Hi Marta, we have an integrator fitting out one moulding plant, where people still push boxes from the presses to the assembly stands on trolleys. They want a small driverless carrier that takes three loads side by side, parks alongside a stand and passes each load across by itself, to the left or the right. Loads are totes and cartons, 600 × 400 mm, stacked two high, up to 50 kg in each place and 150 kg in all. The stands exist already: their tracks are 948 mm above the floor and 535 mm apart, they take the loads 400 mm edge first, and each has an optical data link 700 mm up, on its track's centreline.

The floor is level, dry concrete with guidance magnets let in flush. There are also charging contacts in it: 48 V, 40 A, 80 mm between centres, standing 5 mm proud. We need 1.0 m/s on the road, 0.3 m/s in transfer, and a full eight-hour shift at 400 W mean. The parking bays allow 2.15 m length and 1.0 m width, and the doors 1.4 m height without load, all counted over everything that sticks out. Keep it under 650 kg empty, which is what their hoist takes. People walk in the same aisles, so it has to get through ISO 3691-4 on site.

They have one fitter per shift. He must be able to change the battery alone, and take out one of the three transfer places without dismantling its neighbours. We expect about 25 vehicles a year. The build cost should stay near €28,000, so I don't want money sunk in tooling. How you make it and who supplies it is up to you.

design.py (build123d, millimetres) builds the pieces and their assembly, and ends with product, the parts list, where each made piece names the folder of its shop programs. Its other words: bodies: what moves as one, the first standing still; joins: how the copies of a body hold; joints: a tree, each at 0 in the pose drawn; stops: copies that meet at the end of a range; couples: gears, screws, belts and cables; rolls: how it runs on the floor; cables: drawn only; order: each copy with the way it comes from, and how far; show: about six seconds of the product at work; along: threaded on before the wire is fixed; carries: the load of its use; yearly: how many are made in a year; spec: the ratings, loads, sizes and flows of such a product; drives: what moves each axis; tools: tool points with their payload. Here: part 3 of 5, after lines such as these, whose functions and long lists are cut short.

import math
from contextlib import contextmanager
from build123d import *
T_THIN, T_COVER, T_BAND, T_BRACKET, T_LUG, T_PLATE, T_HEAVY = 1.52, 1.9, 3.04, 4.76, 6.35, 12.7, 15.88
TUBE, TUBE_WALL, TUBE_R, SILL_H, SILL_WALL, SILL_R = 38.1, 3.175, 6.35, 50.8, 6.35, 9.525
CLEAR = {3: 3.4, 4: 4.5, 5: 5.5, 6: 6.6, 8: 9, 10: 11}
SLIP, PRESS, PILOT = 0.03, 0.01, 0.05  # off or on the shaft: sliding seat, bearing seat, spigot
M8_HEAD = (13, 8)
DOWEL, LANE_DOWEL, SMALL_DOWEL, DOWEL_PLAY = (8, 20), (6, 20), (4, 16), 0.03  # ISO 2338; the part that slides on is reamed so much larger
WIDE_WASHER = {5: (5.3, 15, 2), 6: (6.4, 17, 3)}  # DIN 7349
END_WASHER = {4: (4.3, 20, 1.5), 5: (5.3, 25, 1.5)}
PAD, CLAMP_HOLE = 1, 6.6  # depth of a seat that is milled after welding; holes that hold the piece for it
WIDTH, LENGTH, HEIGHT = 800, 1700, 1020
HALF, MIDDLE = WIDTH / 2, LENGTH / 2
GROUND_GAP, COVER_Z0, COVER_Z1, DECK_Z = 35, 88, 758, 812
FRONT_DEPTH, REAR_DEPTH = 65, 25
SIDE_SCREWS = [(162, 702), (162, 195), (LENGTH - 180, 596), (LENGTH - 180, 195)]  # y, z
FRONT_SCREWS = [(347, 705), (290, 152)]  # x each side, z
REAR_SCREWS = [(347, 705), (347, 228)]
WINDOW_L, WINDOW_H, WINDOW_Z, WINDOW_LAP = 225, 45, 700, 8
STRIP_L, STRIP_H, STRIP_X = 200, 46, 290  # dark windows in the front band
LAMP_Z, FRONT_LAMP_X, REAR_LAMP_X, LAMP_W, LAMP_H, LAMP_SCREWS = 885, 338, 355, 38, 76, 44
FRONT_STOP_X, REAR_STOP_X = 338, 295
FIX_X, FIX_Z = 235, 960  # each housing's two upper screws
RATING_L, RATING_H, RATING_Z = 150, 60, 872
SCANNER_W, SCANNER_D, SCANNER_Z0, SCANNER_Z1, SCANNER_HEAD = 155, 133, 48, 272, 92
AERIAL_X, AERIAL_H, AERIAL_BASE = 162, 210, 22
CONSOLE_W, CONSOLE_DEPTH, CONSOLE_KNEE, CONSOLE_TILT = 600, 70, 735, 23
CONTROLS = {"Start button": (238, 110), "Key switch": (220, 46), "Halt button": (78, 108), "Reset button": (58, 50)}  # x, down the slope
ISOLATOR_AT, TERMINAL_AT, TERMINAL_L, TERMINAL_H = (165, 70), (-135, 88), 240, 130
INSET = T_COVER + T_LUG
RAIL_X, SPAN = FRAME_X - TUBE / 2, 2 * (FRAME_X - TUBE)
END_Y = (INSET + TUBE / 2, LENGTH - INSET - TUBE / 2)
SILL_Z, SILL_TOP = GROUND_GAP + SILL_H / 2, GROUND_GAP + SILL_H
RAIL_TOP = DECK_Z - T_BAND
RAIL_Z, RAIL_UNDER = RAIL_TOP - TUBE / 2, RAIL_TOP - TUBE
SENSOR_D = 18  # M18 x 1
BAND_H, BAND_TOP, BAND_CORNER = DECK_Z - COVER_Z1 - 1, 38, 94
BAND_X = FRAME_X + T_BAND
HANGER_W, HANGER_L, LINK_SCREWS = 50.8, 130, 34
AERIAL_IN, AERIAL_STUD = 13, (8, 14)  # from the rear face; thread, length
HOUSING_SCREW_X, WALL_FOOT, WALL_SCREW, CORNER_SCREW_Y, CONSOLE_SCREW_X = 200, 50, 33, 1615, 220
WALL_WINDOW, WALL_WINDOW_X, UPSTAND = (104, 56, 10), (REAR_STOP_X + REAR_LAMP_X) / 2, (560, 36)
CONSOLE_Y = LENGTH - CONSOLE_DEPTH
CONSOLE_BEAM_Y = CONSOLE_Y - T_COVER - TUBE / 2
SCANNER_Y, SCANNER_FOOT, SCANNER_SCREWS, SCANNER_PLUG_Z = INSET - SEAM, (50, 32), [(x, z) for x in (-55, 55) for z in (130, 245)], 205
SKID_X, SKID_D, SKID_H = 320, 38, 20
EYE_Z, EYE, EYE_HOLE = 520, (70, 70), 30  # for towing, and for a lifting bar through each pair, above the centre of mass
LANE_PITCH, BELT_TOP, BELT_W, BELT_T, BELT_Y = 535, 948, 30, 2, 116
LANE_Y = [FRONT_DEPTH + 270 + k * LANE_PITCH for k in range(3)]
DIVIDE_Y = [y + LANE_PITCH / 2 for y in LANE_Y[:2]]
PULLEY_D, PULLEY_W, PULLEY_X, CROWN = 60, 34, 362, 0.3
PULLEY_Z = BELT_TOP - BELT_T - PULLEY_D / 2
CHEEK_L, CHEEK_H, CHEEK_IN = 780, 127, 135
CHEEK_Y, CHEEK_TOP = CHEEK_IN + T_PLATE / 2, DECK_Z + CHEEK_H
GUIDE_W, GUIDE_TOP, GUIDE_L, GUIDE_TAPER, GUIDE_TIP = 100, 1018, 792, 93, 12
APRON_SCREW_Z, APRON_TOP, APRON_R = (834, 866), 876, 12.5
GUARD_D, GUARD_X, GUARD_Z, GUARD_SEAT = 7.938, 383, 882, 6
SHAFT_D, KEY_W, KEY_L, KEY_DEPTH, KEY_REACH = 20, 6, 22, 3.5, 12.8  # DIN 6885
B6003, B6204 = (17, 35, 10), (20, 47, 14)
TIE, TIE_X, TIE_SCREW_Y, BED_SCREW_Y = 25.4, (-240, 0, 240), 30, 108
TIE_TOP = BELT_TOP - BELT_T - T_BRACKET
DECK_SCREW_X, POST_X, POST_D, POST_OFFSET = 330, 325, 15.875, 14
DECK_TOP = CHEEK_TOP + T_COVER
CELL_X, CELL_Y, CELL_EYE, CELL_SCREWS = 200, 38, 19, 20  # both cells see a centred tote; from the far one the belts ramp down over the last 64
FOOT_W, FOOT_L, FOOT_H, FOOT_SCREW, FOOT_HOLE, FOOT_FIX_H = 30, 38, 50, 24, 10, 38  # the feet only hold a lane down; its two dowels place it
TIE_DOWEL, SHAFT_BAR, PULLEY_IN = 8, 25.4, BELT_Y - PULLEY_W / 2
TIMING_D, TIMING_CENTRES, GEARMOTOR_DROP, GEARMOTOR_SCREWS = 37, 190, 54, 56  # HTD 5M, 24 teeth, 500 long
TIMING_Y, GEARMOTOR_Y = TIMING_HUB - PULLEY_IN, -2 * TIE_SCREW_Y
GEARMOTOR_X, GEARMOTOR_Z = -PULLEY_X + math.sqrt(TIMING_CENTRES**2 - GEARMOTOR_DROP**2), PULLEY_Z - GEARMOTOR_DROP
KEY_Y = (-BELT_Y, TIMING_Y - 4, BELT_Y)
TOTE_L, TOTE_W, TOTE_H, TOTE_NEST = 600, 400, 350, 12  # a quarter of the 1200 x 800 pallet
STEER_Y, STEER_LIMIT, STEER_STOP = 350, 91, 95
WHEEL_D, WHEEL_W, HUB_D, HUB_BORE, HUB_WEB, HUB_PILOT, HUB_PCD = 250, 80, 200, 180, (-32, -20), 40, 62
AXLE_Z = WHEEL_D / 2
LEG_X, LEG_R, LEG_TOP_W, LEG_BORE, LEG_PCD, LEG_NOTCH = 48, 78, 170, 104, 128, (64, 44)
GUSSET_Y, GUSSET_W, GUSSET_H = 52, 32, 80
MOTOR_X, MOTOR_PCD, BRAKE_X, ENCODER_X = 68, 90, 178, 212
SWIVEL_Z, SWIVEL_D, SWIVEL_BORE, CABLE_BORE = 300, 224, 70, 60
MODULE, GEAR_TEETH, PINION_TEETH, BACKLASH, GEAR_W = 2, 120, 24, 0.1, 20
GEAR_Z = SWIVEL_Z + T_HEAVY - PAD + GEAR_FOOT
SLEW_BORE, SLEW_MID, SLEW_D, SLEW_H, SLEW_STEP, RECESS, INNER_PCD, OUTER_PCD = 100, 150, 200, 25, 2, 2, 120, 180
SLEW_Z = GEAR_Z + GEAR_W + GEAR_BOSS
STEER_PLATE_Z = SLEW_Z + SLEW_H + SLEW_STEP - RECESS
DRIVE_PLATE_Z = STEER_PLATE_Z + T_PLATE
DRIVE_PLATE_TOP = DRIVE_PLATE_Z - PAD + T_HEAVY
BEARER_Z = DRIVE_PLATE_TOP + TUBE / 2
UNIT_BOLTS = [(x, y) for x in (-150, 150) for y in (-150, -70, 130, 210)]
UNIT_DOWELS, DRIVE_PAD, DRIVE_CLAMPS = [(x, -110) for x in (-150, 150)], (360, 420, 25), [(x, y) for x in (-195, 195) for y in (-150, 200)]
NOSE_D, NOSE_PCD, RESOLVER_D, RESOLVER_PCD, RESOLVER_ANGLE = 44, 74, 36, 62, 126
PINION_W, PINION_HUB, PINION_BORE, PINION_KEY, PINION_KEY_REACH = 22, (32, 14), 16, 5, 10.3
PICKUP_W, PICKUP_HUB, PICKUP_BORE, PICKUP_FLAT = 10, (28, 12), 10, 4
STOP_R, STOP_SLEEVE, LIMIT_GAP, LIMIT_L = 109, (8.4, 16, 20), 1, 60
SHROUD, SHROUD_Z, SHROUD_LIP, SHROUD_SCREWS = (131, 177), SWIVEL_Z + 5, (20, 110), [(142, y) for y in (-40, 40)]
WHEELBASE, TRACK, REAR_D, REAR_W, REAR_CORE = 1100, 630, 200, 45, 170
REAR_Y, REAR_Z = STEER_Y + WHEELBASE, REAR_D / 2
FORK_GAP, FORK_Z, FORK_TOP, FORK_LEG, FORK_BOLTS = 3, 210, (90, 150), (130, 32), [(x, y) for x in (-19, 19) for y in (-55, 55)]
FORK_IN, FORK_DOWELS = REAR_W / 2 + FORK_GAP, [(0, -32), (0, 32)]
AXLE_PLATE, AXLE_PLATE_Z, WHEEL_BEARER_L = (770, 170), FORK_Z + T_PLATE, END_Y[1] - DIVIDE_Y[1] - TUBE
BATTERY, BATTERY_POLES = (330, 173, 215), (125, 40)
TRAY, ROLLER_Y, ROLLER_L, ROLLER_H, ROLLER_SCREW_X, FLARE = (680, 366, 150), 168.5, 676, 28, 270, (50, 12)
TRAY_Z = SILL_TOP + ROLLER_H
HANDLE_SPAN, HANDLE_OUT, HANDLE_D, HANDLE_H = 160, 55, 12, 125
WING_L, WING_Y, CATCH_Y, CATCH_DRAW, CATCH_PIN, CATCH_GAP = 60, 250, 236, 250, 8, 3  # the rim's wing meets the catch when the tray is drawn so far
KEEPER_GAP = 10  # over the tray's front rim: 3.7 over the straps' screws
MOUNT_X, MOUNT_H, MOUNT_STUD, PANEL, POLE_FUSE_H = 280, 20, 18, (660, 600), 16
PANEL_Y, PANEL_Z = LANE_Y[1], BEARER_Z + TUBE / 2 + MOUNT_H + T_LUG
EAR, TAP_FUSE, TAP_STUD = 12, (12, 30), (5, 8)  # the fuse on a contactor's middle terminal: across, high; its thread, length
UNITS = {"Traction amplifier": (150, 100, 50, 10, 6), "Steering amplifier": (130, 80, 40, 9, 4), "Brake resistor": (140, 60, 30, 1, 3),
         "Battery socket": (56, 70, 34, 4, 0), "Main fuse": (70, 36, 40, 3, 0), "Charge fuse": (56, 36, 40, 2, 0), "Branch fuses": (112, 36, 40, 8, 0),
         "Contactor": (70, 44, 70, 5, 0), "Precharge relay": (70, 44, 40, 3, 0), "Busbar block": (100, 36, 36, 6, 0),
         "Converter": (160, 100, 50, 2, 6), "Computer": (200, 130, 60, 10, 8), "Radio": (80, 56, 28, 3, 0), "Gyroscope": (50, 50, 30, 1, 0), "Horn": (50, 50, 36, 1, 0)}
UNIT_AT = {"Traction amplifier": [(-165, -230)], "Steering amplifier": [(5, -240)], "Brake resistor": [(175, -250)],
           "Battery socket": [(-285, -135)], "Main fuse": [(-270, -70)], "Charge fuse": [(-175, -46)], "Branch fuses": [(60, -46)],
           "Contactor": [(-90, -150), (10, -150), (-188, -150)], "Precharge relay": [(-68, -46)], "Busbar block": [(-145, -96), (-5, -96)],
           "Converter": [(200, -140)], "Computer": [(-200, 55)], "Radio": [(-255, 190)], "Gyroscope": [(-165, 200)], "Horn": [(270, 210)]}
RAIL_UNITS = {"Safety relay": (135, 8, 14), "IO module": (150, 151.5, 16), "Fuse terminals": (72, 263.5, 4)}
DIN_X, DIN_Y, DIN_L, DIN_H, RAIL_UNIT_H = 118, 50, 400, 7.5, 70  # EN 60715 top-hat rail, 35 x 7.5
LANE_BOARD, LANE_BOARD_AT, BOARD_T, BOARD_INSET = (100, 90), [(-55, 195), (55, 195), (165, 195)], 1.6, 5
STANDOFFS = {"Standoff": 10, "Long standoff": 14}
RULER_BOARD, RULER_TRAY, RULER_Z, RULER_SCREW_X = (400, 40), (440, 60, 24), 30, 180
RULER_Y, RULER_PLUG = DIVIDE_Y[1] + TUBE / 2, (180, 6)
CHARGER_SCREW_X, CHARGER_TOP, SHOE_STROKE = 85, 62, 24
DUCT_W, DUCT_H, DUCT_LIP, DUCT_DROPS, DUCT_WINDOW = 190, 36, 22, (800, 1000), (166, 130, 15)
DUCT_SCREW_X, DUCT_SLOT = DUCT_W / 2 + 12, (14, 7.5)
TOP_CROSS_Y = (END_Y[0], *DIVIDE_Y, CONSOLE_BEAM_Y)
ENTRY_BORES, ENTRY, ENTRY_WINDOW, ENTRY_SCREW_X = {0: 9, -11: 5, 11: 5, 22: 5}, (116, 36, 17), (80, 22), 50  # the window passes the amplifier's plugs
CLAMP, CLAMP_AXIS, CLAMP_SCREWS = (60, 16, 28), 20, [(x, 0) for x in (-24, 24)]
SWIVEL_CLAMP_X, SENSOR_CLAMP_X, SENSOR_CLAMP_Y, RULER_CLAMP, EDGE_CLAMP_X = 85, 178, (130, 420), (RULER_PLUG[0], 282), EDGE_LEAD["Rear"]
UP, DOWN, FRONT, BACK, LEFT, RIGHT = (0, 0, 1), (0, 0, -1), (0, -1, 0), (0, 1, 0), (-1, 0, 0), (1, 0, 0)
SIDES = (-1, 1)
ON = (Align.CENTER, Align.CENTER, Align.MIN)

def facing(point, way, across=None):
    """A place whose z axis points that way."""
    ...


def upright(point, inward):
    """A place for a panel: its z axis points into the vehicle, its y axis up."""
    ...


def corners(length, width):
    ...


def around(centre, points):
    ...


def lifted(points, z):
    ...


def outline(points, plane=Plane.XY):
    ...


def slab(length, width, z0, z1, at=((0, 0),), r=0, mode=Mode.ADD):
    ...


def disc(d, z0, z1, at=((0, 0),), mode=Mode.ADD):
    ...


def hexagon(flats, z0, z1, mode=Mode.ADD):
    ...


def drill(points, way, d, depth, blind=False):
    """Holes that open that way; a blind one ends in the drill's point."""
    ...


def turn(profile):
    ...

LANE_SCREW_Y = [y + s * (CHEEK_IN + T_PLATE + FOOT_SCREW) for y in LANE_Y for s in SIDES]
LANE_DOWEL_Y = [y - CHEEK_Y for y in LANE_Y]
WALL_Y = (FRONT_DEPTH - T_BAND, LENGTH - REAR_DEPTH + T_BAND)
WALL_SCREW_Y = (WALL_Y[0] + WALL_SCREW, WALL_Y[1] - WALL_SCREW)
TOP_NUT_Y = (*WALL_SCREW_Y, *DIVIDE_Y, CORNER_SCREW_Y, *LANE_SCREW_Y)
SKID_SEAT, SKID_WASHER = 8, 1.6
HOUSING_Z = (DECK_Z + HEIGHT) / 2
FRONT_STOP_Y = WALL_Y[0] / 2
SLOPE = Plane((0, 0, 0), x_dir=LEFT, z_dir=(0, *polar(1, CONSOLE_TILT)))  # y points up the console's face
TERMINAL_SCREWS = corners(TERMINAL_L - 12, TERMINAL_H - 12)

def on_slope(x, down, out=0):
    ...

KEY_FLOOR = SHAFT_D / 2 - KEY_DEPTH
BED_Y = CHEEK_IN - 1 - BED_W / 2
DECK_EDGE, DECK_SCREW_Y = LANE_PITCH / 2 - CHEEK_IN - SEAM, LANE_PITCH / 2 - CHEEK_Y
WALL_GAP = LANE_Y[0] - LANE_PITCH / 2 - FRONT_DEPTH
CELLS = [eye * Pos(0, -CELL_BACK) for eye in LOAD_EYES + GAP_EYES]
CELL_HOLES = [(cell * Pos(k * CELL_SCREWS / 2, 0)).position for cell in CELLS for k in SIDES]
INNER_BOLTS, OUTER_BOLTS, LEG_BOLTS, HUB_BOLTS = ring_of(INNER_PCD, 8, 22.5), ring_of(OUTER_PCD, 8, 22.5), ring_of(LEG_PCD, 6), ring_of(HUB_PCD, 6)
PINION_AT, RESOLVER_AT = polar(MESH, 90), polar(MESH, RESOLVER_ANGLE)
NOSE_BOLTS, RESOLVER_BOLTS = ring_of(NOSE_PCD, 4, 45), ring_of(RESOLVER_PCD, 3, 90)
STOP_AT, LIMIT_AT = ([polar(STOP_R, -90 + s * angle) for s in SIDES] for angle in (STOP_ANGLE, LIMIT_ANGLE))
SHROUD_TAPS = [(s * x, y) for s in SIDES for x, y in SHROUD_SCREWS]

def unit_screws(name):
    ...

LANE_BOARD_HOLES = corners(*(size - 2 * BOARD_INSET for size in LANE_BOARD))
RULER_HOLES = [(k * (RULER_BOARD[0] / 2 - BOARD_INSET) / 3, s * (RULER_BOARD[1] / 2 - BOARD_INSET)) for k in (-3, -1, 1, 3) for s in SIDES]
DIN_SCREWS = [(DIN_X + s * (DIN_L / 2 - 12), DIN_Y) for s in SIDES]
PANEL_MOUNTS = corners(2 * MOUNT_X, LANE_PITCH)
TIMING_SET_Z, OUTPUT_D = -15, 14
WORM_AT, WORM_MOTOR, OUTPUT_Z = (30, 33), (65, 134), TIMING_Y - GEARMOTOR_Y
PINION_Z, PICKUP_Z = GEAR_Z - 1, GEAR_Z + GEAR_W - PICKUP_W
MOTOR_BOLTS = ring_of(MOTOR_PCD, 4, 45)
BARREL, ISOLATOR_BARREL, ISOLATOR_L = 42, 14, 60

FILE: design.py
def make_selector(d, barrel):
    """A key switch or the isolator's knob."""
    with BuildPart() as knob:
        turn([(0, -barrel), (11, -barrel), (11, 0), (d / 2, 0), (d / 2, 9), (d / 2 - 3, 12), (0, 12)])
        slab(d / 5, d - 8, 12, 28, r=1.5)
    return knob.part


def make_isolator():
    with BuildPart() as isolator:
        slab(50, 50, 0, ISOLATOR_L, r=3)
        disc(22, 0, ISOLATOR_BARREL, mode=Mode.SUBTRACT)
    return isolator.part


def make_terminal():
    with BuildPart() as terminal:
        slab(TERMINAL_L, TERMINAL_H, 0, 6, r=5)
        slab(TERMINAL_L - 28, TERMINAL_H - 28, -36, 0, r=3)
        drill(lifted(TERMINAL_SCREWS, 0), DOWN, 3, 5.2)
    return terminal.part


def make_display():
    with BuildPart() as display:
        slab(160, 24, 6, 7, [(24, 42)], r=2)
    return display.part


def make_keypad():
    with BuildPart() as keypad:
        slab(TERMINAL_L - 16, 80, 6, 6.6, [(0, -18)], r=3)
        slab(20, 14, 6.6, 7.6, [(26 * i - 91, 19 * j - 46.5) for i in range(8) for j in range(4)])
    return keypad.part


def make_obstacle_sensor():
    with BuildPart() as sensor:
        disc(SENSOR_D, 0, 36)
        hexagon(22, -4, 0)
        disc(16, -24, -4)
    return sensor.part


def make_optical_link():
    with BuildPart() as link:
        slab(50, 50, 0, 24, r=3)
        disc(12, 24, 25, [(s * 11, 0) for s in SIDES])
        drill([(s * LINK_SCREWS / 2, 0, 0) for s in SIDES], DOWN, 4, 9)
    return link.part


def make_aerial_base():
    with BuildPart() as base:
        disc(AERIAL_STUD[0], -AERIAL_STUD[1], 0)
        hexagon(13, 0, 5)
        disc(12, 5, AERIAL_BASE)
    return base.part


def make_aerial():
    with BuildPart() as aerial:
        turn([(0, AERIAL_BASE), (6.5, AERIAL_BASE), (6.5, AERIAL_BASE + 60), (4, AERIAL_BASE + 100), (3.5, AERIAL_H), (0, AERIAL_H)])
        fillet(aerial.edges().group_by(Axis.Z)[-1], 3)
    return aerial.part


def make_photocell():
    with BuildPart() as cell:
        slab(30, 16, 0, 28, r=1.5)
        with Locations(facing((0, 8, CELL_EYE), BACK)):
            Cylinder(4.5, 1, align=ON)
        drill([(s * CELL_SCREWS / 2, 0, 0) for s in SIDES], DOWN, 3, 8)
    return cell.part


POLES, POLE_H = [(s * BATTERY_POLES[0], BATTERY_POLES[1]) for s in SIDES], BATTERY[2] + 12


def make_battery():
    with BuildPart() as battery:
        slab(BATTERY[0] - 4, BATTERY[1] - 4, 0, BATTERY[2] - 22, r=6)
        slab(*BATTERY[:2], BATTERY[2] - 22, BATTERY[2], r=8)
        disc(18, BATTERY[2], POLE_H, POLES)
        drill(lifted(POLES, POLE_H), UP, 6, 11)
    return battery.part


def make_pole_fuse():
    with BuildPart() as fuse:
        slab(22, 22, 0, POLE_FUSE_H, r=2)
        disc(6, -9, 0)
    return fuse.part


def make_roller_rail():
    with BuildPart() as rail:
        slab(ROLLER_L, 36, 0, 22)
        slab(ROLLER_L, 32, 2, 22, mode=Mode.SUBTRACT)
        slab(ROLLER_L - 2 * FLARE[0], 2, 22, ROLLER_H + 15, [(0, 17)])
        for s in SIDES:
            a, b = s * (ROLLER_L / 2 - FLARE[0]), s * ROLLER_L / 2
            extrude(outline([(a, 16), (b, 16 + FLARE[1]), (b, 18 + FLARE[1]), (a, 18)], Plane.XY.offset(23)), ROLLER_H - 8, dir=UP)
        with Locations(*[facing((78 * k, 0, ROLLER_H - 12), BACK) for k in range(-4, 5)]):
            Cylinder(12, 30)
            Cylinder(3, 34)
        drill([(s * ROLLER_SCREW_X, 0, 2) for s in SIDES], UP, CLEAR[6], 2)
    return rail.part


def make_tray_handle():
    with BuildPart() as handle:
        with BuildLine(Plane.XZ) as bow:
            top = HANDLE_OUT - HANDLE_D / 2
            FilletPolyline((-HANDLE_SPAN / 2, 0), (-HANDLE_SPAN / 2, top), (HANDLE_SPAN / 2, top), (HANDLE_SPAN / 2, 0), radius=20)
        with BuildSketch():
            with Locations((-HANDLE_SPAN / 2, 0)):
                Circle(HANDLE_D / 2)
        sweep(path=bow.line)
        drill([(s * HANDLE_SPAN / 2, 0, 0) for s in SIDES], DOWN, 6, 16)
    return handle.part


def make_catch_body():
    """An indexing plunger; the origin is on top of the plate that it is screwed into."""
    with BuildPart() as body:
        disc(12, -T_LUG, 0)
        hexagon(17, 0, 20)
        disc(CATCH_PIN + 0.1, -T_LUG, 20, mode=Mode.SUBTRACT)
    return body.part


def make_catch_pin():
    with BuildPart() as pin:
        end = -T_LUG - CATCH_GAP - T_BAND - 4
        turn([(0, end), (CATCH_PIN / 2 - 1, end), (CATCH_PIN / 2, end + 1), (CATCH_PIN / 2, 20), (8, 20), (8, 30), (14, 34), (14, 40), (0, 42)])
    return pin.part


CARRIER_HEAD, CARRIER_ROD = (72, 36, 20), (60, 24)


def collector_block(size, y0, y1, grow=0, mode=Mode.ADD):
    slab(size[0] + grow, y1 - y0, 31 - (size[1] + grow) / 2, 31 + (size[1] + grow) / 2, [(0, (y0 + y1) / 2)], mode=mode)


def make_charging_collector():
    """y points up; its actuator pushes the carrier down from the upper end of the chamber."""
    with BuildPart() as collector:
        slab(2 * CHARGER_SCREW_X + 24, 24, 0, 6, r=4)
        slab(140, CHARGER_TOP + 14, 0, 60, [(0, CHARGER_TOP / 2 - 7)], r=4)
        collector_block(CARRIER_ROD, -14, 0, 0.2, Mode.SUBTRACT)
        collector_block(CARRIER_HEAD, 0, SHOE_STROKE + CARRIER_HEAD[2], 0.2, Mode.SUBTRACT)
        drill([(s * CHARGER_SCREW_X, 0, 6) for s in SIDES], UP, CLEAR[6], 6)
    return collector.part


def make_shoe_carrier():
    with BuildPart() as carrier:
        collector_block((124, 50), -26, -15)
        collector_block(CARRIER_ROD, -15, SHOE_STROKE)
        collector_block(CARRIER_HEAD, SHOE_STROKE, SHOE_STROKE + CARRIER_HEAD[2])
    return carrier.part


def make_charging_shoe():
    with BuildPart() as shoe:
        slab(36, 8, 8, 54, [(0, -30)], r=2)
    return shoe.part


def make_rubber_mount():
    with BuildPart() as mount:
        disc(25, 0, MOUNT_H)
        disc(6, -MOUNT_STUD, 0)
        drill([(0, 0, MOUNT_H)], UP, 6, 9)
    return mount.part


PLUG_H = 10
TAP_Z = UNITS["Contactor"][2] + PLUG_H


def sockets(name):
    """Where the keyed plugs stand on a unit."""
    if name in RAIL_UNITS:
        width, _, count = RAIL_UNITS[name]
        return [((k + 0.5) * width / count - width / 2, s * 34, RAIL_UNIT_H) for s in SIDES for k in range(count)]
    length, width, height, count, fins = UNITS[name]
    return [((k + 0.5) * length / count - length / 2, (width / 2 - 10) * bool(fins), height) for k in range(count)]


def make_unit(name):
    """A cased control unit with mounting ears, plugs and cooling fins."""
    length, width, height, _, fins = UNITS[name]
    with BuildPart() as unit:
        slab(length + 2 * EAR, width, 0, 3, r=3)
        slab(length, width, 3, height, r=3)
        slab(11, 14, height, height + PLUG_H, [p[:2] for p in sockets(name)])
        if fins:
            slab(length - 10, 2.5, height, height + 8, [(0, k * (width - 28) / fins - width / 2 + 5) for k in range(fins)])
        drill(lifted(unit_screws(name), 3), UP, CLEAR[4], 3)
    return unit.part


def make_contactor():
    with BuildPart() as contactor:
        add(make_unit("Contactor"))
        drill([(0, 0, TAP_Z)], UP, TAP_STUD[0], PLUG_H)
    return contactor.part


def make_tap_fuse():
    """Screws straight into the 48 V terminal, so that no thin wire lies ahead of it."""
    with BuildPart() as fuse:
        disc(TAP_STUD[0], -TAP_STUD[1], 0)
        disc(TAP_FUSE[0], 0, TAP_FUSE[1])
    return fuse.part


def make_din_rail():
    half = [(17.5, DIN_H), (12.5, DIN_H), (12.5, 1), (-12.5, 1), (-12.5, DIN_H), (-17.5, DIN_H), (-17.5, DIN_H - 1), (-13.5, DIN_H - 1), (-13.5, 0), (13.5, 0), (13.5, DIN_H - 1), (17.5, DIN_H - 1)]
    with BuildPart() as rail:
        extrude(outline(half, Plane.YZ), DIN_L / 2, both=True)
        drill([(x - DIN_X, 0, 1) for x, _ in DIN_SCREWS], UP, CLEAR[4], 1)
    return rail.part


def make_rail_unit(name):
    """A module whose foot clips under the rail's lips."""
    width = RAIL_UNITS[name][0]
    with BuildPart() as unit:
        slab(width, 90, -4, RAIL_UNIT_H)
        slab(width, 35, -1, 0, mode=Mode.SUBTRACT)
        slab(width, 34, -4, -1, mode=Mode.SUBTRACT)
        slab(7.5, 14, RAIL_UNIT_H, RAIL_UNIT_H + PLUG_H, [p[:2] for p in sockets(name)])
    return unit.part


def make_tote():
    """Tapered stack-and-nest container with a deep rim, grips at the ends and ledges for the one above."""
    base, top, wall, rim = (528, 328), (TOTE_L - 32, TOTE_W - 32), 3, 58
    with BuildPart() as tote:
        with BuildSketch():
            RectangleRounded(*base, 18)
        with BuildSketch(Plane.XY.offset(TOTE_H)):
            RectangleRounded(*top, 18)
        loft()
        slab(TOTE_L, TOTE_W, TOTE_H - rim, TOTE_H, r=14)
        slab(60, TOTE_W, TOTE_H - rim - 34, TOTE_H - rim, [(s * (TOTE_L / 2 - 30), 0) for s in SIDES], r=14)
        for s in SIDES:
            skirt = [(TOTE_L / 2 - 30, 0), (TOTE_L / 2 - 30, -34), (TOTE_L / 2 - 65, -34), (TOTE_L / 2 - 100, 0)]
            extrude(outline([(s * x, TOTE_H - rim + z) for x, z in skirt], Plane.XZ), TOTE_W / 2, both=True)
        slab(base[0] + 22, 10, 0, 56)
        slab(TOTE_L - 120, TOTE_W - 16, TOTE_H - rim - 34, TOTE_H - rim - 29)
        slab(base[0] + 18, base[1] + 18, 56, 61, r=22)
        for s in SIDES:
            with BuildSketch(Plane.YZ.offset(s * TOTE_L / 2)):
                with Locations((0, TOTE_H - 80)):
                    RectangleRounded(230, 110, 35)
            extrude(amount=-s * 17, mode=Mode.SUBTRACT)
            for k in SIDES:
                rib = [(s * (base[0] / 2 - 1), 0), (s * (base[0] / 2 + 6), 0), (s * (TOTE_L / 2 - 10), TOTE_H - rim - 30), (s * (top[0] / 2 - 8), TOTE_H - rim - 30)]
                extrude(outline(rib, Plane.XZ.offset(k * 128)), 14, both=True)
        with BuildSketch(Plane.XY.offset(wall)):
            RectangleRounded(base[0] - 2 * wall, base[1] - 2 * wall, 15)
        with BuildSketch(Plane.XY.offset(TOTE_H)):
            RectangleRounded(top[0] - 2 * wall, top[1] - 2 * wall, 15)
        loft(mode=Mode.SUBTRACT)
        slab(44, 200, TOTE_H - TOTE_NEST - 4, TOTE_H - TOTE_NEST, [(s * (top[0] / 2 - 24), 0) for s in SIDES])
    return tote.part


# ================================================================ where each copy stands, in the order of assembly
# All screws but those of the covers go in with medium thread locker
PLACES, BODIES, JOINS, ORDER = {}, {"frame": []}, [], []
benches = [ORDER]


def at(piece, places, body="frame"):
    """Adds copies of a piece and gives their names."""
    known = PLACES.setdefault(piece, [])
    names = [f"{piece}-{len(known) + k + 1}" for k in range(len(places))]
    known += places
    BODIES.setdefault(body, []).extend(names)
    return names


def step(names, way=None, travel=60, **more):
    benches[-1].append({"put": names, **({"from": list(way), "travel": travel} if way else {}), **more})
    return names


def put(piece, places, way=None, travel=60, body="frame", **more):
    """One step of the assembly; a single place gives a single name."""
    names = step(at(piece, places if isinstance(places, list) else [places], body), way, travel, **more)
    return names if isinstance(places, list) else names[0]


def put_unit(parts, way=None, travel=60):
    """The parts of one bought unit, each (piece, place, body)."""
    return step([name for piece, place, body in parts for name in at(piece, [place], body)], way, travel)


def screws(size, points, way, body="frame", then=()):
    """Screws whose heads bear at the points and look that way; then: their way on out of the vehicle."""
    places, travel = [facing(p, way) for p in points], int(size.rpartition("x")[2]) + 3
    if then:
        return put(size, places, body=body, path=[list(Vector(way) * travel), *map(list, then)])
    return put(size, places, way, travel, body)


@contextmanager
def group(name):
    """What is built aside first."""
    benches.append([])
    yield
    ORDER.append({"group": name, "steps": benches.pop()})


def fit(name, way=None, travel=60, **more):
    step(["@" + name], way, travel, **more)


def join(kind, name, *others):
    JOINS.extend([name, other, kind] for other in others)


def rivet_nuts(d, tube, points, way):
    join("crimp", tube, *put(f"Rivet nut M{d}", [facing(p, way) for p in points], way, 20))


def clinch_nuts(sheet, points, way):
    join("press", sheet, *put("Clinch nut", [facing(p, way) for p in points], way, 8))


def washers(size, sizes, points, way, body="frame"):
    """Lays washers at the points and gives the points on top of them."""
    put(size, [facing(p, way) for p in points], way, 10, body)
    return [Vector(p) + Vector(way) * sizes[2] for p in points]


def dowels(size, plate, points, way, travel=15):
    """Pressed half their length into the plate, whose face is at the points and looks that way."""
    names = put("Dowel {}x{}".format(*size), [facing(p, way) * Pos(0, 0, -size[1] / 2) for p in points], way, travel)
    join("press", plate, *names)


def cable_clamps(piece, places, body="frame"):
    way = Plane(places[0]).z_dir
    put(piece, places, way, 30, body)
    screws("Cap screw M4x35", [(place * Pos(*p, CLAMP[2])).position for place in places for p in CLAMP_SCREWS], way, body)


def grommets(piece, places):
    """The strip is cut from the roll and pushed on round the edge, which "wound" stands for"""
    put(piece, places, in_place="wound")

def along_y(x, y, z):
    return Pos(x, y, z) * Rot(0, 0, 90)


def out(s):
    return (s, 0, 0)


# ---------------------------------------------------------------- frame: MIG welded in a fixture
base_rails = [put("Base rail", Pos(-RAIL_X, MIDDLE, SILL_Z) * Rot(0, 0, -90))]
base_crosses = []
for piece, y in (("Front sill", END_Y[0]), ("Base cross", DIVIDE_Y[0]), ("Battery bearer", MIDDLE - ROLLER_Y), ("Battery bearer", MIDDLE + ROLLER_Y), ("Ruler cross", DIVIDE_Y[1]), ("Rear sill", END_Y[1])):
    base_crosses.append(put(piece, Pos(0, y, SILL_Z), UP))
base_rails.append(put("Base rail", along_y(RAIL_X, MIDDLE, SILL_Z), RIGHT))
for name in base_crosses:
    join("weld", name, *base_rails)
POST_Y = (END_Y[0], *DIVIDE_Y, END_Y[1])
posts = {}
for s, base_rail in zip(SIDES, base_rails):
    for y in POST_Y:
        posts[s, y] = put("Post", facing((s * RAIL_X, y, (SILL_TOP + RAIL_UNDER) / 2), BACK if s < 0 else FRONT, UP), UP)
        join("weld", posts[s, y], base_rail)
join("weld", put("Tray keeper", Pos(0, DIVIDE_Y[0] + TUBE, TRAY_Z + TRAY[2] + KEEPER_GAP + TUBE / 2), BACK), *[posts[s, DIVIDE_Y[0]] for s in SIDES])
with group("drive bridge"):  # welded first, so that the steering plate's seat can be milled on it
    drive_plate = put("Drive plate", Pos(0, STEER_Y, DRIVE_PLATE_Z - PAD))
    bearers = put("Bearer", [Pos(0, y, BEARER_Z) for y in POST_Y[:2]], UP)
    join("weld", drive_plate, *bearers)
fit("drive bridge", UP, 420)
bearers = [*bearers, put("Bearer", Pos(0, POST_Y[2], BEARER_Z), UP, 400)]
for name, y in zip(bearers, POST_Y):
    join("weld", name, posts[-1, y], posts[1, y])
wheel_bearers = put("Wheel bearer", [Pos(s * RAIL_X, (DIVIDE_Y[1] + END_Y[1]) / 2, AXLE_PLATE_Z + T_PLATE + TUBE / 2) * Rot(0, 0, s * 90) for s in SIDES], UP, 560)
for s, name in zip(SIDES, wheel_bearers):
    join("weld", name, posts[s, DIVIDE_Y[1]], posts[s, END_Y[1]])
join("weld", put("Axle plate", Pos(0, REAR_Y, AXLE_PLATE_Z), RIGHT, 800), *wheel_bearers)
CATCH_AT = (-RAIL_X, MIDDLE + CATCH_Y, TRAY_Z + TRAY[2] + CATCH_GAP)
join("weld", put("Catch plate", Pos(*CATCH_AT), FRONT), posts[-1, DIVIDE_Y[1]])
for s in SIDES:
    for k, y in zip(SIDES, END_Y):
        join("weld", put("Lifting eye", facing((s * RAIL_X, y - k * TUBE / 2, EYE_Z), RIGHT, (0, -k, 0)), (0, -k, 0)), posts[s, y])
top_rails = put("Top rail", [along_y(s * RAIL_X, MIDDLE, RAIL_Z) for s in SIDES], UP)
for s, name in zip(SIDES, top_rails):
    join("weld", name, *[posts[s, y] for y in POST_Y])
    for hanger in put("Link hanger", [upright((s * SPAN / 2, y, WINDOW_Z), out(-s)) for y in LANE_Y], UP, 150):
        join("weld", hanger, name)
    for y, z in SIDE_SCREWS:
        to_post = Vector(FRONT if y < MIDDLE else BACK)
        place = facing((s * (HALF - T_COVER), y, z), to_post.cross(Vector(out(-s))), to_post)
        join("weld", put("Side lug" if y < MIDDLE else "Rear side lug", place, out(s)), posts[s, END_Y[y > MIDDLE]])
    for y, way, spots in ((INSET, FRONT, FRONT_SCREWS), (LENGTH - INSET, BACK, REAR_SCREWS)):
        for x, z in spots:
            join("weld", put("Long lug" if x == FRONT_SCREWS[1][0] else "Short lug", facing((s * x, y, z), way, out(s)), way), posts[s, END_Y[y > MIDDLE]])
top_crosses = [put(piece, Pos(0, y, RAIL_Z), UP) for piece, y in zip(("Front beam", "Top cross", "Top cross", "Console beam"), TOP_CROSS_Y)]
for name in top_crosses:
    join("weld", name, *top_rails)

# ---------------------------------------------------------------- rivet nuts in the thin tubes, set after coating
for s, name in zip(SIDES, top_rails):
    rivet_nuts(6, name, [(s * RAIL_X, y, RAIL_TOP) for y in TOP_NUT_Y], UP)
for name, y in zip(top_crosses, TOP_CROSS_Y):
    rivet_nuts(5, name, [(s * DUCT_SCREW_X, y, RAIL_UNDER) for s in SIDES], DOWN)
rivet_nuts(6, top_crosses[-1], [(s * CONSOLE_SCREW_X, CONSOLE_BEAM_Y + TUBE / 2, RAIL_Z) for s in SIDES], BACK)
for name, y in zip(bearers[1:], DIVIDE_Y):
    rivet_nuts(6, name, [(s * MOUNT_X, y, BEARER_Z + TUBE / 2) for s in SIDES], UP)

# ---------------------------------------------------------------- rear wheels
for s, side in zip(SIDES, ("left", "right")):
    x, wheel = s * TRACK / 2, f"{side} wheel"
    hub = facing((x, REAR_Y, REAR_Z), out(s))
    with group(wheel):
        core, _ = put_unit([("Rear wheel", hub, wheel), ("Rear tyre", hub, wheel)])
        for k in SIDES:
            seat = hub * Pos(0, 0, k * (REAR_W - B6204[2]) / 2 - B6204[2] / 2)
            join("press", put_unit([("Wheel bearing outer", seat, wheel), ("Wheel bearing inner", seat, "frame")], out(k * s), 30)[0], core)
            if k < 0:
                put("Inner spacer", hub * Pos(0, 0, B6204[2] - REAR_W / 2), out(s), 40)
        put("Outer spacer", hub * Pos(0, 0, REAR_W / 2), out(s), 20)
        put("Outer spacer", hub * Pos(0, 0, -FORK_IN), out(-s), 20)
    with group(f"{side} fork"):
        fork_top = put("Fork top", Pos(x, REAR_Y, FORK_Z))
        # The legs are welded 0.5 wider, and are drawn as the axle nut pulls them in
        join("weld", fork_top, *put("Fork leg", [upright((x + k * FORK_IN, REAR_Y, REAR_Z), out(k)) for k in SIDES], DOWN))
        dowels(DOWEL, fork_top, lifted(around((x, REAR_Y), FORK_DOWELS), AXLE_PLATE_Z), UP)
        fit(wheel, DOWN, 150)
        put("Rear axle", facing((x + s * (FORK_IN + T_LUG), REAR_Y, REAR_Z), out(-s), UP), out(s), 100)
        put("Axle washer", facing((x - s * (FORK_IN + T_LUG), REAR_Y, REAR_Z), out(-s)), out(-s), 35)
        put("Axle nut", facing((x - s * (FORK_IN + T_LUG + 3), REAR_Y, REAR_Z), out(-s)), out(-s), 35)
    fit(f"{side} fork", path=[[0, 0, -12], [-s * 20, 0, 0], [0, 0, -230]])
    screws("Cap screw M10x25", [(x + a, REAR_Y + b, AXLE_PLATE_Z + T_PLATE) for a, b in FORK_BOLTS], UP)

# ---------------------------------------------------------------- steering and traction unit
axle = upright((0, STEER_Y, AXLE_Z), RIGHT)


def on_axle(points, x):
    return [(axle * Pos(a, b, x)).position for a, b in points]


def on_pivot(points, z):
    return lifted(around((0, STEER_Y), points), z)


with group("drive unit"):
    swivel_disc = put("Swivel disc", Pos(0, STEER_Y, SWIVEL_Z), body="swivel")
    swivel_leg = put("Swivel leg", axle * Pos(0, 0, LEG_X + T_HEAVY) * Rot(0, 180, 0), DOWN, body="swivel")
    join("weld", swivel_leg, swivel_disc)
    for name in put("Gusset", [facing((LEG_X + T_HEAVY, STEER_Y + s * GUSSET_Y + T_LUG / 2, SWIVEL_Z), FRONT, RIGHT) for s in SIDES], RIGHT, body="swivel"):
        join("weld", name, swivel_leg, swivel_disc)
    cable_clamps("Swivel clamp", [facing((SWIVEL_CLAMP_X, STEER_Y, SWIVEL_Z), DOWN, BACK)], "swivel")
    put("Ring gear", Pos(0, STEER_Y, GEAR_Z), UP, body="swivel")
    put_unit([("Slewing inner", Pos(0, STEER_Y, SLEW_Z), "swivel"), ("Slewing outer", Pos(0, STEER_Y, SLEW_Z + SLEW_STEP), "frame")], UP)
    screws("Cap screw M8x55", on_pivot(INNER_BOLTS, SLEW_Z + SLEW_H - 8.5), UP, "swivel")
    stop_lug, = screws("Cap screw M8x16", on_pivot([(0, -STOP_R)], GEAR_Z + GEAR_W), UP, "swivel")
    put_unit([("Wheel gear case", axle, "swivel"), ("Wheel gear output", axle, "drive wheel"), ("Wheel gear sun", axle, "traction rotor")], LEFT, 120)
    screws("Cap screw M8x25", on_axle(LEG_BOLTS, LEG_X + T_HEAVY), RIGHT, "swivel")
    put_unit([("Traction stator", axle, "swivel"), ("Traction rotor", axle, "traction rotor"), ("Brake", axle, "swivel"), ("Brake disc", axle * Pos(0, 0, BRAKE_X + 2.8), "traction rotor"),
              ("Brake lever", axle, "swivel"), ("Release switch", axle, "swivel"), ("Traction encoder", axle, "swivel"), ("Code disc", axle * Pos(0, 0, ENCODER_X + 6), "traction rotor")], RIGHT)
    screws("Cap screw M6x20", on_axle(MOTOR_BOLTS, MOTOR_X + 10), RIGHT, "swivel")
    put_unit([("Wheel hub", axle, "drive wheel"), ("Drive tyre", axle, "drive wheel")], LEFT, 120)
    screws("Cap screw M8x25", on_axle(HUB_BOLTS, HUB_WEB[0]), LEFT, "drive wheel")
    with group("steering head"):
        dowels(DOWEL, put("Steering plate", Pos(0, STEER_Y, STEER_PLATE_Z)), on_pivot(UNIT_DOWELS, DRIVE_PLATE_Z), UP)
        motor = Pos(*on_pivot([PINION_AT], DRIVE_PLATE_Z)[0])
        pickup = Pos(*on_pivot([RESOLVER_AT], DRIVE_PLATE_Z)[0])
        pinion_turn, pickup_turn = (Rot(0, 0, angle + 180 / PINION_TEETH) for angle in (90, RESOLVER_ANGLE))
        put_unit([("Steering gear case", motor, "frame"), ("Steering gear output", motor * pinion_turn, "steering pinion"), ("Steering stator", motor, "frame"),
                  ("Steering rotor", motor, "steering rotor"), ("Steering motor encoder", motor, "frame")], UP, 80)
        screws("Cap screw M5x20", on_pivot(around(PINION_AT, NOSE_BOLTS), DRIVE_PLATE_Z + 8), UP)
        put_unit([("Angle encoder", pickup, "frame"), ("Angle encoder shaft", pickup * pickup_turn, "encoder pinion")], UP, 80)
        screws("Cap screw M4x16", on_pivot(around(RESOLVER_AT, RESOLVER_BOLTS), DRIVE_PLATE_Z + 5), UP)
        for piece, place, z, hub, d, size in (("Steering pinion", motor * pinion_turn * Pos(0, 0, PINION_Z - DRIVE_PLATE_Z), PINION_W + PINION_HUB[1] / 2, PINION_HUB[0] - SLIP, 5, "Set screw M5x8"),
                                              ("Encoder pinion", pickup * pickup_turn * Pos(0, 0, PICKUP_Z - DRIVE_PLATE_Z), PICKUP_W + PICKUP_HUB[1] / 2, PICKUP_HUB[0], 4, "Set screw M4x10")):
            body = piece.lower()
            put(piece, place, DOWN, body=body)
            screws(f"Cap screw M{d}x10", washers(f"End washer M{d}", END_WASHER[d], [place.position], DOWN, body), DOWN, body)
            screws(size, [(place * Pos(-hub / 2, 0, z)).position], -Plane(place).x_dir, body)
        stop_seats = on_pivot(STOP_AT, STEER_PLATE_Z - STOP_SLEEVE[2])
        put("Stop sleeve", [Pos(*p) for p in stop_seats], DOWN, 10)
        stop_bolts = screws("Cap screw M8x30", stop_seats, DOWN)
        put("Limit switch", [Pos(*p) for p in on_pivot(LIMIT_AT, GEAR_Z + GEAR_W + M8_HEAD[1] + LIMIT_GAP)], UP, 40)
        put("Switch nut", [Pos(*p) for p in on_pivot(LIMIT_AT, DRIVE_PLATE_Z)], UP, 35)
    fit("steering head", UP, 100)
    screws("Cap screw M8x25", on_pivot(OUTER_BOLTS, DRIVE_PLATE_Z), UP)
    for s in SIDES:
        put("Gear guard", Pos(0, STEER_Y, SHROUD_Z) * Rot(0, 0, 90 - s * 90), out(s), 140)
    screws("Cap screw M5x10", on_pivot(SHROUD_TAPS, STEER_PLATE_Z - T_THIN), DOWN)
fit("drive unit", DOWN, 580)
screws("Cap screw M10x30", on_pivot(UNIT_BOLTS, DRIVE_PLATE_TOP), UP)
cable_clamps("Sensor clamp", [Pos(s * SENSOR_CLAMP_X, y, DRIVE_PLATE_TOP) for s in SIDES for y in SENSOR_CLAMP_Y])
cable_clamps("Charger clamp", [facing((0, REAR_Y, AXLE_PLATE_Z), DOWN, RIGHT)])
cable_clamps("Sensor clamp", [facing((s * EDGE_CLAMP_X, REAR_Y, AXLE_PLATE_Z), DOWN, RIGHT) for s in SIDES])

# ---------------------------------------------------------------- skids, magnet ruler, charging shoes, scanner
put("Skid", [Pos(s * SKID_X, END_Y[0], GROUND_GAP - SKID_H) for s in SIDES], DOWN)
skid_seats = [(s * SKID_X, END_Y[0], GROUND_GAP - SKID_SEAT - SKID_WASHER) for s in SIDES]
put("Skid washer", [Pos(*p) for p in skid_seats], DOWN, 20)
screws("Cap screw M6x16", skid_seats, DOWN)


def board_on_standoffs(piece, centre, holes, under, sheet, standoff):
    spots, top = around(centre, holes), under + STANDOFFS[standoff]
    join("press", sheet, *put(standoff, [Pos(*p) for p in lifted(spots, under)], DOWN, 18))  # self-clinching
    put(piece, Pos(*centre, top), UP)
    screws("Cap screw M3x6", lifted(spots, top + BOARD_T), UP)


RULER_AT = (0, RULER_Y + RULER_TRAY[1] / 2)
with group("magnet ruler"):
    ruler_tray = put("Ruler tray", Pos(*RULER_AT, RULER_Z))
    board_on_standoffs("Ruler board", RULER_AT, RULER_HOLES, RULER_Z, ruler_tray, "Standoff")
    join("glue", put("Ruler potting", Pos(*RULER_AT, RULER_Z), in_place="poured"), ruler_tray)
fit("magnet ruler", DOWN)
screws("Cap screw M6x10", [(s * RULER_SCREW_X, RULER_Y + T_COVER, SILL_Z) for s in SIDES], BACK)
charger = upright((0, END_Y[1] - TUBE / 2, SILL_Z), FRONT)
collector, carrier, *_ = put_unit([("Charging collector", charger, "frame"), ("Shoe carrier", charger, "shoes"), *[("Charging shoe", charger * Pos(s * 40, 0, 0), "shoes") for s in SIDES]], DOWN, 100)
screws("Cap screw M6x16", [(charger * Pos(s * CHARGER_SCREW_X, 0, 6)).position for s in SIDES], FRONT)
with group("scanner"):
    put("Scanner bracket", Pos(0, SCANNER_Y, SILL_TOP))
    put_unit([(piece, Pos(0, SCANNER_Y, SCANNER_Z0), "frame") for piece in ("Scanner", "Scanner window")], FRONT)
    screws("Cap screw M6x12", [(x, SCANNER_Y + T_BRACKET, z) for x, z in SCANNER_SCREWS], BACK)
fit("scanner", FRONT)
screws("Cap screw M6x12", [(s * SCANNER_FOOT[0], SCANNER_FOOT[1], SILL_TOP + T_BRACKET) for s in SIDES], UP, then=[(0, 50, 0), (500, 0, 0)])


# ---------------------------------------------------------------- electrical plate, cable tray, optical links
def on_panel(points, z=0):
    return lifted(around((0, PANEL_Y), points), PANEL_Z + z)


put("Rubber mount", [Pos(*p) for p in on_panel(PANEL_MOUNTS, -T_LUG - MOUNT_H)], UP, MOUNT_STUD + 3)
with group("electrical plate"):
    panel = put("Electrical plate", Pos(0, PANEL_Y, PANEL_Z))
    for spot in around((0, PANEL_Y), LANE_BOARD_AT):
        board_on_standoffs("Lane board", spot, LANE_BOARD_HOLES, PANEL_Z - T_LUG, panel, "Long standoff")
    for piece, spots in UNIT_AT.items():
        put(piece, [Pos(*p) for p in on_panel(spots)], UP, 90)
        screws("Cap screw M4x10", on_panel([p for spot in spots for p in around(spot, unit_screws(piece))], 3), UP)
    put("Tap fuse", [place * Pos(0, 0, TAP_Z) for place in PLACES["Contactor"][:2]], UP, 20)
    din_rail = put("DIN rail", Pos(*on_panel([(DIN_X, DIN_Y)])[0]), UP, 90)
    screws("Cap screw M4x8", on_panel(DIN_SCREWS, 1), UP)
    cable_clamps("Sensor clamp", [Pos(*on_panel([RULER_CLAMP])[0])])
    for piece, (_, x, _) in RAIL_UNITS.items():
        join("snap", put(piece, Pos(*on_panel([(x, DIN_Y)], DIN_H)[0]), UP, 100), din_rail)
fit("electrical plate", path=[[0, 0, 30], [0, 1150, 0]])
screws("Cap screw M6x14", on_panel(PANEL_MOUNTS), UP, then=[(0, 0, 150), (0, 60, 0), (0, 0, 260)])
DUCT_FLOOR = RAIL_UNDER - DUCT_H
with group("cable tray"):
    put("Cable tray", Pos(0, 0, RAIL_UNDER))
    grommets("Tray grommet", [Pos(0, y, DUCT_FLOOR - T_THIN) for y in DUCT_DROPS])
    put("Cable entry", Pos(0, STEER_Y, DUCT_FLOOR - T_THIN - ENTRY[2]), DOWN, 20)
    screws("Cap screw M4x10", [(s * ENTRY_SCREW_X, STEER_Y, DUCT_FLOOR) for s in SIDES], UP)
fit("cable tray", BACK, LENGTH)
screws("Cap screw M5x16", washers("Wide washer M5", WIDE_WASHER[5], [(s * DUCT_SCREW_X, y, RAIL_UNDER - T_THIN) for s in SIDES for y in TOP_CROSS_Y], DOWN), DOWN)
for s in SIDES:
    put("Optical link", [upright((s * SPAN / 2, y, WINDOW_Z), out(s)) for y in LANE_Y], out(s))
    screws("Cap screw M4x10", [(s * (SPAN / 2 - T_BAND), y + k * LINK_SCREWS / 2, WINDOW_Z) for y in LANE_Y for k in SIDES], out(-s))
put("Obstacle sensor", [facing((s * STRIP_X, INSET + TUBE, RAIL_Z), FRONT) for s in SIDES], BACK, 40)

# ---------------------------------------------------------------- red band and console
put("Left band", facing((-BAND_X, 0, DECK_Z), DOWN, BACK), UP)
put("Right band", facing((BAND_X, 0, DECK_Z), DOWN, FRONT), UP)
put("Band corner", [facing((s * BAND_X, LENGTH - INSET + T_BAND, DECK_Z), DOWN, RIGHT if s < 0 else FRONT) for s in SIDES], UP)
screws("Button screw M6x16", [(s * RAIL_X, y, DECK_Z) for s in SIDES for y in (*DIVIDE_Y, CORNER_SCREW_Y)], UP)
front_band = put("Front band", facing((0, INSET - T_BAND, DECK_Z), DOWN, LEFT), UP)
join("glue", front_band, *put("Front window", [upright((s * STRIP_X, INSET - T_BAND, DECK_Z - BAND_H / 2 - 2), FRONT) for s in SIDES], FRONT))


def switch(place, sheet, parts, behind="Button nut"):
    """A panel control goes in from the front; its nut screws on behind."""
    way = Plane(place).z_dir
    put_unit([(piece, place, "frame") for piece in parts], way, BARREL + 5)
    put(behind, place * Pos(0, 0, -sheet) * Rot(180, 0, 0), -way, BARREL + 5)


knee = Pos(0, CONSOLE_Y, CONSOLE_KNEE)
with group("console"):
    console = put("Console", knee)
    join("weld", console, *put("Console cheek", [knee * facing((x, 0, 0), RIGHT, BACK) for x in (-CONSOLE_W / 2, CONSOLE_W / 2 - T_COVER)], BACK, 90))
    for piece, spot in CONTROLS.items():
        switch(knee * on_slope(*spot), T_COVER, [piece])
    switch(knee * on_slope(*ISOLATOR_AT), T_COVER, ["Isolator knob"], "Isolator")
    put_unit([(piece, knee * on_slope(*TERMINAL_AT), "frame") for piece in ("Terminal", "Display", "Keypad")], SLOPE.z_dir)
    screws("Cap screw M3x6", [(knee * on_slope(*TERMINAL_AT) * Pos(*p, -T_COVER)).position for p in TERMINAL_SCREWS], -SLOPE.z_dir)
fit("console", BACK, 150)
screws("Button screw M6x16", [(s * CONSOLE_SCREW_X, CONSOLE_Y, RAIL_Z) for s in SIDES], BACK)

# ---------------------------------------------------------------- lanes
LANES = []
for n, y in enumerate(LANE_Y, 1):
    shaft_body, motor_body = f"lane {n} shaft", f"lane {n} motor"
    shaft_at = facing((-PULLEY_X, y, PULLEY_Z), BACK, UP)
    motor_at = facing((GEARMOTOR_X, y + GEARMOTOR_Y, GEARMOTOR_Z), BACK, RIGHT)
    lane = {"y": y, "pulleys": [], "idlers": [], "belts": []}
    with group(shaft_body):
        shaft = put("Drive shaft", shaft_at, body=shaft_body)
        put("Key", [facing((-PULLEY_X, y + KEY_Y[1], PULLEY_Z + KEY_FLOOR), UP, BACK)], UP, 20, shaft_body)
        lane["driven"] = put("Shaft pulley", shaft_at * Pos(0, 0, TIMING_Y), FRONT, 150, shaft_body)
        screws("Set screw M5x6", [(-PULLEY_X, y + TIMING_Y + TIMING_SET_Z, PULLEY_Z - (SHAFT_D - SLIP) / 2 - 6)], DOWN, shaft_body)
        for s in SIDES:
            put("Key", facing((-PULLEY_X, y + s * BELT_Y, PULLEY_Z + KEY_FLOOR), UP, BACK), UP, 20, shaft_body)
            lane["pulleys"].append(put("Drive pulley", shaft_at * Pos(0, 0, s * BELT_Y), (0, s, 0), 60, shaft_body))
            screws("Set screw M6x16", [(-PULLEY_X, y + s * BELT_Y, PULLEY_Z - (SHAFT_D - SLIP) / 2 - 16)], DOWN, shaft_body)
            seat = facing((-PULLEY_X, y + s * CHEEK_IN, PULLEY_Z), (0, s, 0))
            join("press", put_unit([("Lane bearing inner", seat, shaft_body), ("Lane bearing outer", seat, "frame")], (0, s, 0), 20)[0], shaft)
    for s, side in zip(SIDES, ("front", "rear")):
        body = f"lane {n} {side} idler"
        with group(body):
            idler = put("Idler", facing((PULLEY_X, y + s * BELT_Y, PULLEY_Z), BACK), body=body)
            for k in SIDES:
                seat = facing((PULLEY_X, y + s * BELT_Y + k * (PULLEY_W / 2 - B6003[2]), PULLEY_Z), (0, k, 0))
                join("press", put_unit([("Lane bearing inner", seat, "frame"), ("Lane bearing outer", seat, body)], (0, k, 0), 20)[1], idler)
        lane["idlers"].append(idler)
    with group(f"lane {n} axle"):
        put("Idler axle", facing((PULLEY_X, y, PULLEY_Z), BACK, RIGHT))
        for s, side in zip(SIDES, ("front", "rear")):
            fit(f"lane {n} {side} idler", (0, s, 0))
            put("Shim", facing((PULLEY_X, y + s * (BELT_Y + PULLEY_W / 2), PULLEY_Z), (0, s, 0)), (0, s, 0), 20)
    with group(motor_body):
        put("Motor bracket", Pos(0, y + GEARMOTOR_Y, TIE_TOP - TIE))
        lane["motor"] = put_unit([("Lane gearmotor", motor_at, "frame"), ("Lane gearmotor output", motor_at, motor_body)], BACK, 100)
        screws("Cap screw M6x12", [(GEARMOTOR_X + a, y + GEARMOTOR_Y - T_BAND, GEARMOTOR_Z + b) for a, b in corners(GEARMOTOR_SCREWS, GEARMOTOR_SCREWS)], FRONT)
        lane["driver"] = put("Motor pulley", motor_at * Pos(0, 0, OUTPUT_Z), FRONT, 40, motor_body)
        screws("Set screw M5x8", [(GEARMOTOR_X - (OUTPUT_D - SLIP) / 2 - 8, y + TIMING_Y + TIMING_SET_Z, GEARMOTOR_Z)], LEFT, motor_body)
    with group(f"lane {n}"):
        dowels(LANE_DOWEL, put("Front cheek", upright((0, y - CHEEK_IN - T_PLATE, DECK_Z), BACK)), [(s * RAIL_X, LANE_DOWEL_Y[n - 1], DECK_Z) for s in SIDES], DOWN)
        ties = put("Tie bar", [Pos(x, y, TIE_TOP - TIE / 2) for x in TIE_X], BACK)
        for tie, x in zip(ties[::2], TIE_X[::2]):
            for s in SIDES:
                dowels(SMALL_DOWEL, tie, [(x, y + s * CHEEK_IN, TIE_TOP - TIE / 2 - TIE_DOWEL)], (0, s, 0), 25)
        screws("Cap screw M6x25", [(x, y - CHEEK_IN - T_PLATE, TIE_TOP - TIE / 2) for x in TIE_X], FRONT)
        fit(shaft_body, BACK)
        fit(f"lane {n} axle", BACK)
        put("Guard rod", [facing((s * GUARD_X, y, GUARD_Z), BACK) for s in SIDES], BACK)
        fit(motor_body, DOWN, 120)
        screws("Cap screw M5x12", [(x, y - TIE_SCREW_Y, TIE_TOP - TIE - T_BAND) for x in TIE_X[:2]], DOWN)
        span = Vector(GEARMOTOR_X + PULLEY_X, 0, GEARMOTOR_Z - PULLEY_Z)
        lane["toothed"] = put("Toothed belt", facing(Vector(-PULLEY_X, y + TIMING_Y, PULLEY_Z) + span / 2, BACK, span), in_place="wound")
        for s in SIDES:
            put("Belt bed", Pos(0, y + s * BED_Y, BELT_TOP - BELT_T) * Rot(0, 0, 90 - s * 90), UP)
            screws("Flat screw M5x16", [(x, y + s * BED_SCREW_Y, BELT_TOP - BELT_T) for x in TIE_X], UP)
            lane["belts"].append(put("Belt", facing((0, y + s * BELT_Y, PULLEY_Z), BACK, RIGHT), in_place="wound"))
        put("Rear cheek", upright((0, y + CHEEK_IN + T_PLATE, DECK_Z), FRONT), BACK)
        screws("Cap screw M6x25", [(x, y + CHEEK_IN + T_PLATE, TIE_TOP - TIE / 2) for x in TIE_X], BACK)
        screws("Cap screw M6x40", [(CHEEK_L / 2, y + s * CHEEK_Y, PULLEY_Z) for s in SIDES], RIGHT)  # belt take-ups
        put("Lane cover", Pos(0, y, TIE_TOP), UP)
        screws("Black screw M5x10", [(x, y + s * TIE_SCREW_Y, TIE_TOP + T_THIN) for x in TIE_X[::2] for s in SIDES], UP)
        for s in SIDES:
            put("Apron", upright((s * (CHEEK_L / 2 + T_THIN), y, DECK_Z), out(-s)), out(s))
            screws("Button screw M5x10", [(s * (CHEEK_L / 2 + T_THIN), y + k * CHEEK_Y, z) for k in SIDES for z in APRON_SCREW_Z], out(s))
        for k in SIDES:
            put("Lane foot", [Pos(s * RAIL_X, y + k * (CHEEK_IN + T_PLATE), DECK_Z) * Rot(0, 0, 90 - k * 90) for s in SIDES], (0, k, 0))
            screws("Cap screw M6x14", [(s * RAIL_X, y + k * (CHEEK_IN + T_PLATE + T_BAND), DECK_Z + FOOT_FIX_H) for s in SIDES], (0, k, 0))
    fit(f"lane {n}", UP, 150)  # four screws from above free the whole lane, for work on its belts at the bench
    screws("Cap screw M6x25", washers("Wide washer M6", WIDE_WASHER[6], [(s * RAIL_X, at_y, DECK_Z + T_BAND) for s in SIDES for at_y in LANE_SCREW_Y[2 * n - 2 : 2 * n]], UP), UP)
    LANES.append(lane)

# ---------------------------------------------------------------- end walls, deck covers, guides and housings
for y, way in zip(WALL_Y, (BACK, FRONT)):
    put("End wall", upright((0, y, DECK_Z), way), UP, 220)
    grommets("Wall grommet", [upright((s * WALL_WINDOW_X, y, LAMP_Z), way) for s in SIDES])
screws("Cap screw M6x20", [(s * RAIL_X, y, DECK_Z + T_BAND) for s in SIDES for y in WALL_SCREW_Y], UP)
GUIDE_Y, HANDS = [LANE_Y[0] + (k - 0.5) * LANE_PITCH for k in range(4)], ([1], [1, -1], [1, -1], [-1])
for n, (y, hands) in enumerate(zip(GUIDE_Y, HANDS), 1):
    post_spots = [(s * POST_X, y + k * POST_OFFSET) for s in SIDES for k in hands]
    with group(f"deck {n}"):
        deck = put("Deck cover" if len(hands) == 2 else "End deck cover", facing((0, y, DECK_TOP), DOWN, out(-hands[0])))
        if 1 not in hands:
            clinch_nuts(deck, [(s * FIX_X, y + WALL_GAP - T_COVER, FIX_Z) for s in SIDES], FRONT)
        if 1 in hands:
            put("Photocell", [Pos(0, y, DECK_TOP) * cell for cell in CELLS], UP)
            screws("Cap screw M3x8", [hole + Vector(0, y, CHEEK_TOP) for hole in CELL_HOLES], DOWN)
        put("Guide post", [Pos(*p) for p in lifted(post_spots, DECK_TOP)], UP)
        screws("Button screw M5x10", lifted(post_spots, CHEEK_TOP), DOWN)
    fit(f"deck {n}", UP, 220)
    screws("Black screw M5x10", [(s * DECK_SCREW_X, y + k * DECK_SCREW_Y, DECK_TOP) for s in SIDES for k in hands], UP)


def lamps(x, y, way):
    for s in SIDES:
        place = upright((s * x, y, LAMP_Z), way)
        put_unit([("Lamp", place, "frame"), ("Lamp lens", place, "frame")], way, 20)
        screws("Cap screw M3x6", [(place * Pos(0, k * LAMP_SCREWS / 2, -T_COVER)).position for k in SIDES], -Vector(way))


with group("front housing"):
    front_housing = put("Front housing", upright((0, 0, HOUSING_Z), BACK))
    join("weld", front_housing, *put("Housing stay", [facing((s * FIX_X, T_COVER, FIX_Z), BACK) for s in SIDES], BACK, 70))
    clinch_nuts(front_housing, [(s * HOUSING_SCREW_X, END_Y[0], DECK_Z + T_COVER) for s in SIDES], UP)
    lamps(FRONT_LAMP_X, 0, FRONT)
    for s in SIDES:
        switch(Pos(s * FRONT_STOP_X, FRONT_STOP_Y, HEIGHT), T_COVER, ["Stop collar", "Stop button"])
fit("front housing", FRONT, 80)
screws("Cap screw M6x12", [(s * HOUSING_SCREW_X, END_Y[0], RAIL_TOP - TUBE_WALL) for s in SIDES], DOWN, then=[(0, 0, -50), (0, -60, 0)])
screws("Cover screw M6x16", [(s * FIX_X, FRONT_DEPTH + T_COVER, FIX_Z) for s in SIDES], BACK)
with group("rear housing"):
    join("glue", put("Rear housing", upright((0, LENGTH, HOUSING_Z), FRONT)), put("Rating plate", upright((0, LENGTH, RATING_Z), BACK), BACK))
    lamps(REAR_LAMP_X, LENGTH, BACK)
    for s in SIDES:
        put("Stop disc", upright((s * REAR_STOP_X, LENGTH, LAMP_Z), BACK), BACK)
        switch(upright((s * REAR_STOP_X, LENGTH + 1, LAMP_Z), BACK), T_COVER + 1, ["Stop collar", "Stop button"])
        switch(Pos(s * AERIAL_X, LENGTH - AERIAL_IN, HEIGHT), T_COVER, ["Aerial base", "Aerial"], "Aerial nut")
    put("Housing spacer", [facing((s * FIX_X, WALL_Y[1], FIX_Z), BACK) for s in SIDES], FRONT)
fit("rear housing", BACK, 80)
screws("Cover screw M6x35", [(s * FIX_X, LENGTH, FIX_Z) for s in SIDES], BACK)

for y, hands in zip(GUIDE_Y, HANDS):
    for k in hands:
        put("Front guide" if k > 0 else "Rear guide", facing((0, y, GUIDE_TOP), DOWN, out(-k)), UP, 90)
        screws("Button screw M5x10", [(s * POST_X, y + k * POST_OFFSET, GUIDE_TOP) for s in SIDES], UP)
